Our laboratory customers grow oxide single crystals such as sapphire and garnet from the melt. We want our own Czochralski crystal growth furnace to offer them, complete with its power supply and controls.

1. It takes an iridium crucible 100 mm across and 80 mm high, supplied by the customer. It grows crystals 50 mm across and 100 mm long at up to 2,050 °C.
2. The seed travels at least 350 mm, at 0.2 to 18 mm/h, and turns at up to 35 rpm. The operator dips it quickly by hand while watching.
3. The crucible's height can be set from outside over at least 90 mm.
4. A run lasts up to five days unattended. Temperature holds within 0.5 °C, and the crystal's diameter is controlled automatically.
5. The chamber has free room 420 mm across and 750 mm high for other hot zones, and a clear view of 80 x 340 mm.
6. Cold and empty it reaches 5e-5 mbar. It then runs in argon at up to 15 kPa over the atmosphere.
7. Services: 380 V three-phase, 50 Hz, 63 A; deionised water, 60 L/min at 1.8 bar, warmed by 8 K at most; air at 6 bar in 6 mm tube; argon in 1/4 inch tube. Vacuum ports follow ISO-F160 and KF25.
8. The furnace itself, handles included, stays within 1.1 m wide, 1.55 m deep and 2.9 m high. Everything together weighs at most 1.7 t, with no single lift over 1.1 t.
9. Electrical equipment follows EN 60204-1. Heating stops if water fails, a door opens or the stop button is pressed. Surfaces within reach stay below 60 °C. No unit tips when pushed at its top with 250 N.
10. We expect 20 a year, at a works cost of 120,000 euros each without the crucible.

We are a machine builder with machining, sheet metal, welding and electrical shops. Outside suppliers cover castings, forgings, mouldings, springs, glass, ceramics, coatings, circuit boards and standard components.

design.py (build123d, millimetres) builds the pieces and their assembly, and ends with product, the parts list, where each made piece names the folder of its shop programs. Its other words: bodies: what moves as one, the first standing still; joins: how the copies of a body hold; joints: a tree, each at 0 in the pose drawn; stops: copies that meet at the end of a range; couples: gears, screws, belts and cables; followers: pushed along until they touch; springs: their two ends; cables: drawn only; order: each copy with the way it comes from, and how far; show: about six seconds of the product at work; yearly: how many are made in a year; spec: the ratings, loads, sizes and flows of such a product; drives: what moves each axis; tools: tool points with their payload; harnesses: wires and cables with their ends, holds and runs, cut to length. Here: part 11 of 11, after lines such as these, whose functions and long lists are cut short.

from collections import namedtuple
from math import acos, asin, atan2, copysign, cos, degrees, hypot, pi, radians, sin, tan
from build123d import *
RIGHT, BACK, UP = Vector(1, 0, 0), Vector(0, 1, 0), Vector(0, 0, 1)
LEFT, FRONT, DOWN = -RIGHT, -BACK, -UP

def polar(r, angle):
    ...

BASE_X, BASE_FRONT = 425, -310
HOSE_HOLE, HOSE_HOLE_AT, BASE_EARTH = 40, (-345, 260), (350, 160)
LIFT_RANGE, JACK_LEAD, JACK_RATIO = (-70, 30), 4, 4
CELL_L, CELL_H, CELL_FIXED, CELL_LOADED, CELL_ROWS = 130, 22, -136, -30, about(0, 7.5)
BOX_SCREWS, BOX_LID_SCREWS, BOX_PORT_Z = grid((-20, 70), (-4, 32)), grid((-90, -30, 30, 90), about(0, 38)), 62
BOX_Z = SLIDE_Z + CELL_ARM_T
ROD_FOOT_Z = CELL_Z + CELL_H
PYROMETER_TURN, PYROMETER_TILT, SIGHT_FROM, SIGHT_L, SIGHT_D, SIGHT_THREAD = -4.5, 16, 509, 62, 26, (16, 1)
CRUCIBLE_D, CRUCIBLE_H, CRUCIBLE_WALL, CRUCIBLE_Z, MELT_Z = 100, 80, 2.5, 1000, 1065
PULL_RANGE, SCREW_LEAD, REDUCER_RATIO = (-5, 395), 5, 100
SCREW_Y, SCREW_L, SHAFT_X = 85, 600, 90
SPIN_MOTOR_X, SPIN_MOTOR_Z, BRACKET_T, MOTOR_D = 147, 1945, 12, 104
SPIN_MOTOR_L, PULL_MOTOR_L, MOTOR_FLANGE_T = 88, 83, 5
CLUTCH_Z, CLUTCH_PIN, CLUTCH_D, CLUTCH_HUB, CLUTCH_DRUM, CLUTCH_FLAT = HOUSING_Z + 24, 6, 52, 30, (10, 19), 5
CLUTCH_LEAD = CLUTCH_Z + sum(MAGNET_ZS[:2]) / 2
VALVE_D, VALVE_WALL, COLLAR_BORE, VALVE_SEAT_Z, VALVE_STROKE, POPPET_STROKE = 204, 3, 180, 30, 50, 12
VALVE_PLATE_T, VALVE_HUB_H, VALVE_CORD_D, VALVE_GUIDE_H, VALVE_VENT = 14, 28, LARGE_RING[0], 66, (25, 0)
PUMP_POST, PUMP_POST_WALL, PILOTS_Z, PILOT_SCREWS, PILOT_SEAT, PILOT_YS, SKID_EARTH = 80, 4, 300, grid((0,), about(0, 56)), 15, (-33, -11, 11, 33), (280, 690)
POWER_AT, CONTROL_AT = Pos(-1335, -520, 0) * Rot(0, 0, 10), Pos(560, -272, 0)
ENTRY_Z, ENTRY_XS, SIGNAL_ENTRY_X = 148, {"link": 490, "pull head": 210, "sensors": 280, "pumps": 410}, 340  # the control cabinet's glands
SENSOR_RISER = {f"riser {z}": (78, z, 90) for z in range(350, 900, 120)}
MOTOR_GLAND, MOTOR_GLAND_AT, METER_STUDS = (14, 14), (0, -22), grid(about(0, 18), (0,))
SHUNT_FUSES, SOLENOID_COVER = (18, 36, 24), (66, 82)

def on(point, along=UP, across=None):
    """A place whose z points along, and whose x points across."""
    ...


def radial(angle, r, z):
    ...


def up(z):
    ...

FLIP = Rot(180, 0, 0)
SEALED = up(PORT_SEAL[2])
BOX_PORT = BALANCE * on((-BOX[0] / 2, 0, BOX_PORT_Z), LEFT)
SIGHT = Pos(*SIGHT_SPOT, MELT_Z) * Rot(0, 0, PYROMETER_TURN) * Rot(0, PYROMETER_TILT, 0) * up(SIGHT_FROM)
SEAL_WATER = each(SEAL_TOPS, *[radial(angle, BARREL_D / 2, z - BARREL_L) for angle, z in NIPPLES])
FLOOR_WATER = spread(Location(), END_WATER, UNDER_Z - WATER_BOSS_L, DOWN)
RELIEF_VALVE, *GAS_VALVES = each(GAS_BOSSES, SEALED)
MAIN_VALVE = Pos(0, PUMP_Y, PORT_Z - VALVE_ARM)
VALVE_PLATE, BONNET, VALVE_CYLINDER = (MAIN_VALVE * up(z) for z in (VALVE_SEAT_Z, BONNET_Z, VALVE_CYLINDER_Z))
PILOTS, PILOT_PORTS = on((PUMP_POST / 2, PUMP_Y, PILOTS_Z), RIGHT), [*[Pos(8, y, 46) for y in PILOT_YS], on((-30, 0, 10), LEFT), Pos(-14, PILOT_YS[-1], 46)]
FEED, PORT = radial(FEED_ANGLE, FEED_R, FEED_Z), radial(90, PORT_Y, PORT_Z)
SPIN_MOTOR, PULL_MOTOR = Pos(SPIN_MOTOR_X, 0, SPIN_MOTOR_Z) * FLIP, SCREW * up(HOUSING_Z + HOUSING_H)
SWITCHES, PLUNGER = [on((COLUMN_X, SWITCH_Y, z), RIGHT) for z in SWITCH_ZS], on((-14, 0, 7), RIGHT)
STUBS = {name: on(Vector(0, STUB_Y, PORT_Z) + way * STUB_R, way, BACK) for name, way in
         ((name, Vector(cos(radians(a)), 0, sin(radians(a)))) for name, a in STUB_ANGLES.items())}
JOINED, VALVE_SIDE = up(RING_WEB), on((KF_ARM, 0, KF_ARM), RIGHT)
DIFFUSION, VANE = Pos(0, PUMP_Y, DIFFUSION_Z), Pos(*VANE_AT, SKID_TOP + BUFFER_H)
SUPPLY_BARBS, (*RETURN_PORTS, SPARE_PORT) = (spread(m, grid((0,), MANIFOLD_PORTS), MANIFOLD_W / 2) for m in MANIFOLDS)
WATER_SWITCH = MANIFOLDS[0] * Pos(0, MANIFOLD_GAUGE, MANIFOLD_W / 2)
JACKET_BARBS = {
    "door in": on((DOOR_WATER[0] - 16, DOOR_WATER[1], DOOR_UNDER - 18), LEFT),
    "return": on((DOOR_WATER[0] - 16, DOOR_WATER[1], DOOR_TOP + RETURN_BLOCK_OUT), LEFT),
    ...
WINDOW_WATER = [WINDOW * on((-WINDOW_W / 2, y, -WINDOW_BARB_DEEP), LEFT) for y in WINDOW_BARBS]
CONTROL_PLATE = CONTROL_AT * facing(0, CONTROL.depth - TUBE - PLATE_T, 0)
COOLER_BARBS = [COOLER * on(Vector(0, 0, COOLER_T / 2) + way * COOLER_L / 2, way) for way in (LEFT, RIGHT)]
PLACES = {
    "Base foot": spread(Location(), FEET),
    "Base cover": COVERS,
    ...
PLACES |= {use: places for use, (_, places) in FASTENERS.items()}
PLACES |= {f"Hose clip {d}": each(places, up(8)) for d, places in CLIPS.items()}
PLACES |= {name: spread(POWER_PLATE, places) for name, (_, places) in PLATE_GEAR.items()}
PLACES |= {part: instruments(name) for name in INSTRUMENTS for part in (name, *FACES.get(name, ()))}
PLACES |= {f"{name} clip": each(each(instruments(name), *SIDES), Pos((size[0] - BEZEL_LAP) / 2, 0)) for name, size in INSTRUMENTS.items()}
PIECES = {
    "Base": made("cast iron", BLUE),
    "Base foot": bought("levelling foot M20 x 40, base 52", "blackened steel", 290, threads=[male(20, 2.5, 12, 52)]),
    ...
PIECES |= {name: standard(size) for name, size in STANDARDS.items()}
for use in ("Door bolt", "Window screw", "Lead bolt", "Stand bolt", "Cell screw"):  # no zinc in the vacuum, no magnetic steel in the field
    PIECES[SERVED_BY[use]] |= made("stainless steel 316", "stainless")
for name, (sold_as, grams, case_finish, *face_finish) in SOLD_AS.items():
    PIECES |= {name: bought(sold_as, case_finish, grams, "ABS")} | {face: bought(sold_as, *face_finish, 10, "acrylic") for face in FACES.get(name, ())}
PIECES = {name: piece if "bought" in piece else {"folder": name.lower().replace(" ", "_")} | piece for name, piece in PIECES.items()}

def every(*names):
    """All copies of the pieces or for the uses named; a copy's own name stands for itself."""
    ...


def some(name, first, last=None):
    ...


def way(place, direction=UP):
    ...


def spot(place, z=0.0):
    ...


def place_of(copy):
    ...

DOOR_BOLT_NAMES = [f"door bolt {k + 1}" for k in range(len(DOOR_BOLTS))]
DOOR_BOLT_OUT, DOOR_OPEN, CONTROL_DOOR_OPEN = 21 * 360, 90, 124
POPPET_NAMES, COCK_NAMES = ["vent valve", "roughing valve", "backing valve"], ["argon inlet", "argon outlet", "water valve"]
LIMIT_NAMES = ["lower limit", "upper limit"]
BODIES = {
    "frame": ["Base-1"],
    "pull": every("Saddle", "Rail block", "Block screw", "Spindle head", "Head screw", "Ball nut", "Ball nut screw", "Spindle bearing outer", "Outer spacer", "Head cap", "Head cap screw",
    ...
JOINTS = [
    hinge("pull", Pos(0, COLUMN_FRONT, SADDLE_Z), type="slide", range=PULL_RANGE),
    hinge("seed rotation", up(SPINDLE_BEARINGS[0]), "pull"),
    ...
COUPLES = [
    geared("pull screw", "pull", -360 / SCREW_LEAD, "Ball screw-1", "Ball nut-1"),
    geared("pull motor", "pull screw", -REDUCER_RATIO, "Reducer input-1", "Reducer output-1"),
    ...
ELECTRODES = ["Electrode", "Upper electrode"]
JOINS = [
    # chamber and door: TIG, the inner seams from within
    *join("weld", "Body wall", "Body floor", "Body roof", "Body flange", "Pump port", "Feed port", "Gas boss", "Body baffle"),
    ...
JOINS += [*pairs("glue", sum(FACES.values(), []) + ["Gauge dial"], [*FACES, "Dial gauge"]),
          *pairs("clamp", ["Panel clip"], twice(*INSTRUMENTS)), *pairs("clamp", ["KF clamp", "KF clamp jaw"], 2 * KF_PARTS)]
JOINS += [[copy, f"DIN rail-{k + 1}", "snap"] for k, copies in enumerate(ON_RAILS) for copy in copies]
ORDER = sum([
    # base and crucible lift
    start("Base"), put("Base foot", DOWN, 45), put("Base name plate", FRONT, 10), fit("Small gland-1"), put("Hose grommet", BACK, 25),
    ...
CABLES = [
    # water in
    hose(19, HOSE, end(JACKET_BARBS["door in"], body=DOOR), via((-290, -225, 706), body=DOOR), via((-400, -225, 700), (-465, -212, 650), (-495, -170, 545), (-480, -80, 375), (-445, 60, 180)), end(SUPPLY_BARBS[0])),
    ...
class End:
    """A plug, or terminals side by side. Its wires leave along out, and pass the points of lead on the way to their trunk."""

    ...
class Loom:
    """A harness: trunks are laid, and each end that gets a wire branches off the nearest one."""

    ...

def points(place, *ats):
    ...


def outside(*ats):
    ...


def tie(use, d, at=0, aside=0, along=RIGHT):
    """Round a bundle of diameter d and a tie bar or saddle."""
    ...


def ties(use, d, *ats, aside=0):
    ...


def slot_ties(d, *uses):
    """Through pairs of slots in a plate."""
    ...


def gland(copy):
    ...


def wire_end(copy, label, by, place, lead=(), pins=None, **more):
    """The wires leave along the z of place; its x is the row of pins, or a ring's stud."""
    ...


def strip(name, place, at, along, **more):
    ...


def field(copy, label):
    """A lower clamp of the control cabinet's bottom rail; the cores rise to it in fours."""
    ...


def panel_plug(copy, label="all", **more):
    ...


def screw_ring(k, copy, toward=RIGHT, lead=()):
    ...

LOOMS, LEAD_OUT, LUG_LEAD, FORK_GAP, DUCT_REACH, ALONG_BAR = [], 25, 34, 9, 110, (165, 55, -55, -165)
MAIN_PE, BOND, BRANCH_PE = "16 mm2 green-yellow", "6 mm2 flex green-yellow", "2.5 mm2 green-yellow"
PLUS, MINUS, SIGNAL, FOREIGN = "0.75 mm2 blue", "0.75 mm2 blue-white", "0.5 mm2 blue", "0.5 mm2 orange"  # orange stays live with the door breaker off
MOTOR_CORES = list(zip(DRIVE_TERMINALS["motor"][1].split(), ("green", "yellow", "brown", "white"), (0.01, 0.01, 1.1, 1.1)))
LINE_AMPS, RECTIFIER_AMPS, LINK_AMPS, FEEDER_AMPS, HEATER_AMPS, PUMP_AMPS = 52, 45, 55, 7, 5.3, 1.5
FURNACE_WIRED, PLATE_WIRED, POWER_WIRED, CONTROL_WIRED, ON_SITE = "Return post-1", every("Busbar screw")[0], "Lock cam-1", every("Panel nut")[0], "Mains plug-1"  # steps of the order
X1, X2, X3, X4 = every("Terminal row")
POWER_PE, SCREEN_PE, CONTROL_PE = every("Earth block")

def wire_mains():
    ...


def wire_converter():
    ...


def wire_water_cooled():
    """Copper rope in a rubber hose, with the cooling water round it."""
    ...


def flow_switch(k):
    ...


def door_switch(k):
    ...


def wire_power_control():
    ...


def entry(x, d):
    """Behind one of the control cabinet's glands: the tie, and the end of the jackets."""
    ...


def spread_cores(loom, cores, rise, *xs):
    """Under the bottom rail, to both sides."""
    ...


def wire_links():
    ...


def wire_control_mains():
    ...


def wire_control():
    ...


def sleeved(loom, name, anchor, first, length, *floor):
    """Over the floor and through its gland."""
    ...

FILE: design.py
def wire_pull_head():
    def clutch_plug(toward, mate):
        return End("clutch plug", Vector(-82, SCREW_Y + 65, CLUTCH_LEAD), toward, {"by": "M8 3", "out": list(toward), "mates": f"{mate}.clutch plug"})

    loom, clutch = Loom("Clutch lead", "@reducer"), wire_end("Clutch magnet-1", "", "lead", on((-CLUTCH_D / 2, SCREW_Y, CLUTCH_LEAD), LEFT))
    plug = clutch_plug(FRONT, "Pull head")
    loom.lay(clutch, Vector(plug.at.X, SCREW_Y, CLUTCH_LEAD), plug)
    loom.cable("2x0.5 cable", 5, clutch, plug, [("CLUTCH", clutch[1], plug[1], "brown", 0.35), ("GND", clutch[2], plug[3], "blue", 0.35)])

    loom, clutch = Loom("Pull head", FURNACE_WIRED), clutch_plug(BACK, "Clutch lead")
    pull = wire_end("Pull motor-1", "", "lead", PULL_MOTOR * radial(90, MOTOR_D / 2, 30))
    spin_motor = wire_end("Spin motor-1", "", "lead", SPIN_MOTOR * Pos(*MOTOR_GLAND_AT, SPIN_MOTOR_L + MOTOR_GLAND[1]))
    lower, upper = (wire_end(copy, "", "lead", switch * on((16, 0, 10), RIGHT)) for copy, switch in zip(every("Limit switch"), SWITCHES))
    top, left, right, base = tie("left high", 10), tie("left low", 13), tie("right low", 16), ties("base upright", 17, *ALONG_BAR, aside=-13.5)
    loom.hang(pull, 275, *outside((-5, 205, 2545), (-22, 255, 2465)), top, 378, Vector(-68, 268, 2280), left, 370, *outside((-35, 272, 1915), (25, 275, 1870), (90, 262, 1815)), right, cover="ties")
    loom.hang(right, 410, Vector(115, 275, 1600), *ties("jacket", 17, *ALONG_BAR, aside=-10), 555, *outside((150, 350, 820), (195, 410, 760), (280, 440, 680)), *base, cover="sleeve")
    loom.hang(clutch, 165, Vector(-50, 250, 2450), tie("left high", 5, aside=-6), 425, *outside((-125, 255, 2290), (-145, 255, 2200), (-110, 260, 2095)), left)  # spare length lets the plug be drawn
    loom.hang(spin_motor, 655, *outside((150, 60, 1790), (165, 180, 1830), (165, 240, 1990), (145, 258, 2120)), tie("right high", 6.2))  # a hanging loop takes the head's travel
    loom.hang(tie("right high", 6.2), 290, *outside((-5, 262, 2200), (-50, 263, 2140)), left)
    loom.hang(upper, 420, *outside((55, 272, 2288), (-40, 275, 2220)), left)
    loom.hang(lower, 190, Vector(92, 255, 1845), right)
    anchor, cores = entry(ENTRY_XS["pull head"], 17)
    loom.hang(anchor, cores)
    sleeved(loom, "pull head", anchor, base[-1], 840, (345, 432, 80), (480, 470, 15), (660, 480, 15))
    spread_cores(loom, cores, 21, 145, 275)
    for k, (name, motor, kind) in enumerate((("PULL", pull, "4x0.5 screened cable"), ("SPIN", spin_motor, "4x0.5 screened robot cable"))):
        loom.cable(kind, 6.2, motor, cores, [(f"{name} {net}", motor[n + 1], field(X2, f"{8 * k + n + 1}b"), *core) for n, (net, *core) in enumerate(MOTOR_CORES)]
                   + [("SCREEN", motor["screen"], field(SCREEN_PE, f"{k + 3}b"), "clear", 0)])
    for end, pins, nets, pole, amps in ((upper, "12", ("PULL DRIVE", "PULL LIMITS"), 5, 0.7), (lower, "12", ("PULL LIMITS", "PULL MOTOR_A"), 7, 0.7), (clutch, "13", ("CLUTCH", "GND"), 13, 0.35)):
        loom.cable("2x0.5 cable", 5, end, cores, [(net, end[pin], field(X2, f"{pole + n}b"), colour, amps) for n, (net, pin, colour) in enumerate(zip(nets, pins, ("brown", "blue")))])
    earth = screw_ring(2, "Base-1", FRONT)
    loom.lay(earth, *outside((BASE_EARTH[0], 405, 195), (BASE_EARTH[0], 406, 295), (306, 406, 295)), base[-1])
    loom.wire("PE", BOND, 0, earth[1], field(SCREEN_PE, "1b"))


def wire_pumps():
    loom, (first, last), skid = Loom("Pumps", FURNACE_WIRED), slot_ties(16, "pumps in", "pumps out"), screw_ring(3, "Pump skid-1", LEFT)
    vane, heater = wire_end("Vane pump-1", "", "lead", VANE * on((170, -42, 230), FRONT)), wire_end("Diffusion pump-1", "", "lead", DIFFUSION * radial(70, 95, 35))
    loom.hang(vane, 375, *outside((190, 720, 250), (140, 660, 110)), first, last)
    loom.hang(heater, 730, *outside((55, 700, 570), (70, 735, 480), (80, 720, 250), (110, 660, 90)), first)
    loom.lay(skid, *outside((170, SKID_EARTH[1], 46), (170, 640, 48)), first)
    anchor, cores = entry(ENTRY_XS["pumps"], 18)
    loom.hang(anchor, cores)
    sleeved(loom, "pumps", anchor, last, 990, (560, 640, 15), (850, 600, 15))
    spread_cores(loom, cores, 21, 360, 480)
    loom.cable("4x1.5 oil-resistant cable", 8, vane, cores, [*[(f"PUMP {phase}", vane[phase], field(X3, f"{9 + k}b"), colour, PUMP_AMPS) for k, (phase, colour) in enumerate(zip("UVW", ("brown", "black", "grey")))],
                                                             ("PE", vane["PE"], field(CONTROL_PE, "1b"), "green-yellow", 0)])
    loom.cable("3x2.5 silicone cable", 9.5, heater, cores, [("HEATER L", heater["L"], field(X3, "12b"), "brown", HEATER_AMPS), ("HEATER N", heater["N"], field(X3, "13b"), "blue", HEATER_AMPS),
                                                            ("PE", heater["PE"], field(CONTROL_PE, "2b"), "green-yellow", 0)])
    loom.wire("PE", BOND, 0, skid[1], field(CONTROL_PE, "3b"))


def wire_sensors():
    def direct(kind, d, first, last, cores, amps):
        loom.cable(kind, d, first, last, [(net, first[k], last[k], colour, amps * (net != "SCREEN")) for k, (net, colour) in enumerate(cores.items(), 1)])

    loom = Loom("Sensors", FURNACE_WIRED)
    pyrometer, door, chamber = wire_end("Pyrometer-1", "", "lead", SIGHT * on((16, 0, SIGHT_L + 56), RIGHT + UP * 0.6)), door_switch(1), screw_ring(1, "Body flange-1", Vector(polar(1, 150)))
    pirani, cathode = (wire_end(copy, "", by, STUBS[stub] * JOINED * up(length)) for copy, stub, by, length in (("Pirani gauge-1", "Pirani", "M12 4", 100), ("Cold cathode gauge-1", "cold cathode", "BNC", 130)))
    pilots = wire_end("Pilot valves-1", "", "M12 5", PILOTS * on((sum(SOLENOID_COVER) / 2, PILOT_YS[0] - 10, 36), FRONT))
    cell = wire_end("Cell feedthrough-1", "", "push-pull 6", BOX_PORT * SEALED * up(24), fitted_in_place=True)
    plugs = {label: panel_plug(f"{name}-1", label, fitted_in_place=True) for name, label in (
        ("Temperature controller", "pyrometer"), ("Balance indicator", "cell"), ("Vacuum indicator", "Pirani"), ("Vacuum indicator", "cold cathode"), ("Vacuum indicator", "valves"))}
    roof, (top, *down), (skid,) = tie("roof", 11), ties("jacket", 16, 150, 20, -180, aside=10), slot_ties(17, "sensors")
    loom.hang(pyrometer, 210, *outside((205, 25, 1675), (235, 60, 1625)), roof)
    loom.hang(roof, 390, *outside((185, 215, 1590), (150, 262, 1520)), top, *down, 540, *outside((175, 335, 840), (215, 400, 790), (305, 440, 715)),
              *ties("base upright", 16, *[at + 15 for at in ALONG_BAR[:3]], aside=5), 475, *outside((315, 475, 260), (250, 520, 170), (200, 525, 75)), skid, cover="sleeve")
    loom.hang(door, 150, Vector(175, 75, 1602), roof)
    loom.lay(chamber, *outside((160, -64, 1591), (168, 10, 1590), (200, 95, 1598)), roof)
    loom.hang(pirani, 350, *outside((230, 322, 1445), (190, 295, 1485), (145, 275, 1435)), top)
    loom.hang(cathode, 410, *outside((25, 335, 1540), (105, 325, 1540), (142, 290, 1450)), top)
    chain = strip("water cores", Location(), (-BASE_X - 10.5, 345, 416), BACK)
    loom.lay(Vector(-BASE_X - 10.5, 100, 416), tie("water front", 5), chain)
    loom.hang(chain, 225, Vector(-BASE_X - 10.5, 378, 395), tie("water rear", 5), 470, *outside((-410, 420, 90), (-230, 440, 50)), *slot_ties(5, "water left", "water right"), 185, skid)
    loom.hang(pilots, 240, Vector(85, 600, 90), *slot_ties(6, "pilots"), 140, skid)
    (anchor, _), cores = entry(ENTRY_XS["sensors"], 18), strip("entry cores", CONTROL_PLATE, (ENTRY_XS["sensors"] + 8, ENTRY_Z + 14, 40), UP)
    loom.hang(anchor, 61, cores)
    sleeved(loom, "sensors", anchor, skid, 815, (520, 545, 15), (740, 540, 15))
    spread_cores(loom, cores, 15, 145, 305)
    (low, *_, high), side = (riser := slot_ties(16, *SENSOR_RISER)), tie("control left", 11, 80, 8)
    loom.hang(anchor, 535, *points(CONTROL_PLATE, (278, 145, 60), (230, 130, 120), (130, 140, 115), (85, 230, 40)), *riser, 345, *points(CONTROL_AT, (55, 470, 1000)), side, cover="ties")
    loom.hang(cell, 335, *outside((-290, -25, 520), (-280, -95, 505), (-200, -80, 490)), tie("balance", 8), 675, *outside((60, -95, 330), (250, -112, 215)), gland("Small gland-1"),
              gland("Small gland-2"), 490, *points(CONTROL_AT, (85, 220, 222), (85, 420, 225)), low)
    for k, plug in enumerate(plugs.values()):
        loom.hang(side if k < 2 else high, (365, 230, 315, 350, 405)[k], plug)

    # these run unbroken to their instruments; the plugs there go on after threading
    direct("2x0.25 screened silicone cable", 5, pyrometer, plugs["pyrometer"], {"PYROMETER": "brown", "PYROMETER BACK": "white", "SCREEN": "clear"}, 0.02)
    direct("3x0.25 screened cable", 5, pirani, plugs["Pirani"], {"FILAMENT": "brown", "BRIDGE": "white", "FILAMENT BACK": "blue", "SCREEN": "clear"}, 0.05)
    direct("5x0.34 cable", 5.6, pilots, plugs["valves"],
           {"MAIN VALVE": "brown", "VENT VALVE": "white", "0V": "blue", "ROUGHING VALVE": "black", "BACKING VALVE": "grey"}, 0.1)
    direct("6x0.25 screened grey robot cable", 8, cell, plugs["cell"], CELL_CORES, 0.015)
    loom.ready_made("coax RG59, 5 kV, with high-voltage (SHV) plugs", 6, cathode, plugs["cold cathode"], amps=0.001)

    loom.wire("PE", "10 mm2 silicone green-yellow", 0, chamber[1], field(SCREEN_PE, "5b"))
    loom.cable("4x0.34 silicone cable", 5.2, door, cores, [(net, door[pin], field(X2, pole), colour, 0.05) for pin, (net, pole, colour) in
                                                           enumerate((("DOORS 2", "18b", "brown"), ("GUARD B", "16b", "white"), ("0V", "17b", "blue"), ("GUARD A", "15b", "black")), 1)])
    contacts = [wire_end("Water switch-1", "", "spade 4.8", WATER_SWITCH * on((11, 0, 28), RIGHT, UP), outside((-500, 84, 244), (-490, 84, 333), (-436, 84, 333), (-436, 84, 416)), pitch=10, after="Water switch-1"),
                *[flow_switch(k + 1) for k in range(len(RETURN_PORTS))]]
    loom.cable("2x0.5 cable", 5, chain, cores, [("24V", contacts[0][1], field(X2, "19b"), "brown", 0.1), ("WATER 6", contacts[-1][2], field(X2, "20b"), "blue", 0.1)])
    for k, (first, last) in enumerate(zip(contacts, contacts[1:]), 1):
        loom.wire(f"WATER {k}", SIGNAL, 0.1, first[2], last[1])

    loom = Loom("Load cell leads", "Cell feedthrough-1")  # in the vacuum, from the cell's fixed end
    leads, cups = wire_end("Load cell-1", "", "lead", Pos(CELL_FIXED + 14, 0, ROD_FOOT_Z) * Rot(0, 0, 90), pitch=1.2), wire_end("Cell feedthrough-1", "cups", "solder", BOX_PORT * SEALED * FLIP * up(12), pitch=1.6)
    loom.lay(leads, Vector(CELL_FIXED + 14, 0, BOX_Z + BOX_PORT_Z), cups)
    for k, (net, colour) in enumerate(CELL_CORES.items(), 1):
        loom.wire(net, f"AWG28 PTFE {colour}", 0.015, leads[k], cups[k])


def lay_air():
    def fitting(k):
        return wire_end(f"Air fitting-{k}", "", "fitting", place_of(f"Air fitting-{k}") * up(16.5))

    loom, gathered, low, high, left = Loom("Valve air", every("Earth screw")[0]), Vector(170, 490, 450), tie("air low", 17), tie("air high", 13), tie("air left", 14)
    loom.hang(gathered, 240, low, 570, Vector(130, 460, 900), high, cover="spiral")
    loom.hang(low, 515, *outside((90, 405, 780), (-60, 340, 790), (-140, 262, 830)), left, cover="spiral")
    for pilot, length, hold, further, valve, *bow in (
        (8, 170, high, 265, 1, (135, 520, 1340)), (10, 160, high, 365, 11, (150, 520, 1420)), (7, 190, left, 550, 2, (-215, 215, 1050), (-215, 225, 1300)),
        (6, 210, left, 165, 3, (-170, 245, 990)), (5, 230, left, 340, 4, (-200, 290, 975), (-205, 400, 975)),
    ):
        loom.hang(fitting(pilot), length, gathered)
        loom.hang(hold, further, *outside(*bow), fitting(valve))
        loom.ready_made("blue PU hose 6x4", 6, fitting(pilot), fitting(valve))


CELL_CORES = {"EXCITE+": "green", "EXCITE-": "black", "SENSE+": "blue", "SENSE-": "brown", "SIGNAL+": "red", "SIGNAL-": "white"}
for lay_out in (wire_mains, wire_converter, wire_water_cooled, wire_power_control, wire_links, wire_control_mains, wire_control, wire_pull_head, wire_pumps, wire_sensors, lay_air):
    lay_out()


def flow(of, bar, bore, first, last, **valve):
    return {"of": of, "bar": bar, "bore": bore, "in": spot(first, 20), "out": spot(last, 20)} | valve


WATER_BAR = 1.8
FLOWS = [
    *[flow("water", WATER_BAR, 8, *mouths) for mouths in (map(JACKET_BARBS.get, ("door in", "return")), map(JACKET_BARBS.get, ("body in", "body out")), PLACES["Cable end"][:2], COOLER_BARBS)],
    *[flow("water", WATER_BAR, 4, *mouths) for mouths in (WINDOW_WATER, FLOOR_WATER, SEAL_WATER[:2], SEAL_WATER[2:])],
    flow("water", WATER_BAR, 8, place_of("Main barb-1"), SUPPLY_BARBS[0], open={"water valve": 0}, shut={"water valve": -90}),
    flow("argon", 0.2, 4, place_of("Gas fitting-1"), GAS_VALVES[0] * up(-60), open={"argon inlet": 0}, shut={"argon inlet": -90}),
    flow("vacuum", -1, 40, PORT, MAIN_VALVE, open={"main valve": VALVE_STROKE}, shut={"main valve": 0}),
]

product = {
    "name": "Czochralski crystal growth furnace",
    "yearly": 20,
    "pieces": PIECES,
    "bodies": BODIES,
    "joins": JOINS,
    "joints": JOINTS,
    "couples": COUPLES,
    "followers": [{"joint": name, "between": [copy, "Saddle-1"], "toward": -1} for name, copy in zip(LIMIT_NAMES, every("Switch plunger"))],
    "springs": [{"copy": copy, "from": ["main valve", spot(VALVE_PLATE, VALVE_PLATE_T)], "to": ["frame", spot(BONNET)]} for copy in every("Valve bellows", "Valve spring")],
    "stops": [
        {"joint": "pull", "at": PULL_RANGE[0], "between": ["Spindle head-1", "Stop post-1"]},
        {"joint": "pull", "at": PULL_RANGE[1], "between": ["Spindle head-1", "Stop post-2"]},
        {"joint": "crucible lift", "at": LIFT_RANGE[1], "between": ["Lift slide-1", "Lift head-1"]},
        {"joint": "crucible lift", "at": LIFT_RANGE[0], "between": ["Lift slide-1", "Guide bar-1"]},
        {"joint": "chamber door", "at": 0, "between": ["Door flange-1", "Body flange-1"]},
        {"joint": "narrow door", "at": 0, "between": [*some("Narrow door tongue", 3), "Mullion-1"]},
        {"joint": "meter door", "at": 0, "between": ["Meter door-1", *some("Meter door stop", 3)]},
        {"joint": "main valve", "at": 0, "between": ["Valve plate-1", "Valve seat-1"]},
    ],
    "drives": [
        {"joint": "pull", "by": ["Pull motor-1", "Pull motor shaft-1"], "rated": 1500, "peak": 3000, "speed": 20 / 3600, "brake": False},
        {"joint": "seed rotation", "by": ["Spin motor-1", "Spin motor shaft-1"], "rated": 3, "peak": 6, "speed": 240, "brake": False},
        {"joint": "main valve", "by": ["Valve cylinder-1", "Valve piston-1"], "rated": 2800, "peak": 3300, "speed": 50, "brake": False},
        *[{"joint": name, "by": [f"Small valve-{k + 1}", f"Valve poppet-{k + 1}"], "rated": 500, "peak": 600, "speed": 100, "brake": False} for k, name in enumerate(POPPET_NAMES)],
    ],
    "tools": [{"on": "Seed chuck-1", "at": [0, 0, MELT_Z], "payload_kg": 5}, {"on": "Crucible-1", "at": [0, 0, CRUCIBLE_Z], "payload_kg": 3}],
    "cables": CABLES,
    "harnesses": [loom.harness() for loom in LOOMS],
    "order": ORDER,

    "show": [
        {"move": {"main valve": VALVE_STROKE}, "seconds": 0.4},
        {"move": {"main valve": 0, "seed rotation": 360}, "seconds": 0.8, "steady": True},
        {"move": {"pull": 300, "seed rotation": 1440}, "seconds": 2.4, "steady": True},
        {"move": dict.fromkeys(DOOR_BOLT_NAMES, DOOR_BOLT_OUT), "seconds": 0.6},
        {"move": {"chamber door": DOOR_OPEN}, "seconds": 1.2},
        {"move": {"crucible lift": LIFT_RANGE[0]}, "seconds": 1.2},
    ],
    "spec": {
        "grams": 1500000,
        "volts": 380, "watts": 25000, "rpm": 40, "mbar": 1.3e-5, "range_c": [20, 2100],
        "vacuum": every("Body wall", "Body floor", "Body roof", "Body flange", "Door wall", "Door end", "Door flange", "Window seat", "Window pane", "Neck", "Pump port", "Feed port",
                        "Valve body", "Valve arm", "Valve seat", "Valve plate", "Valve bonnet", "Valve bellows", "Balance box", "Balance lid", "Crucible rod"),
        "wetted": every("Body jacket", "Door jacket", "Channel cover", "Seal jacket", "Coil", *ELECTRODES, "Seed rod", "Manifold", "Cooling plate", "Winding tail", "Secondary tail"),
        "flows": FLOWS,
        "loads": [{"in": copy, "bar": bar} for names, bar in ((["Body wall", "Door wall", "Valve body"], -1), (["Body jacket", "Door jacket", "Coil", "Manifold"], WATER_BAR)) for copy in every(*names)],
        "mates": [[copy, name, spot(place_of(copy)), list(way(place_of(copy)))] for piece, name in (("Port flange", "ISO-F160 flange"), ("Port stub", "KF25 flange")) for copy in every(piece)],
    },
}
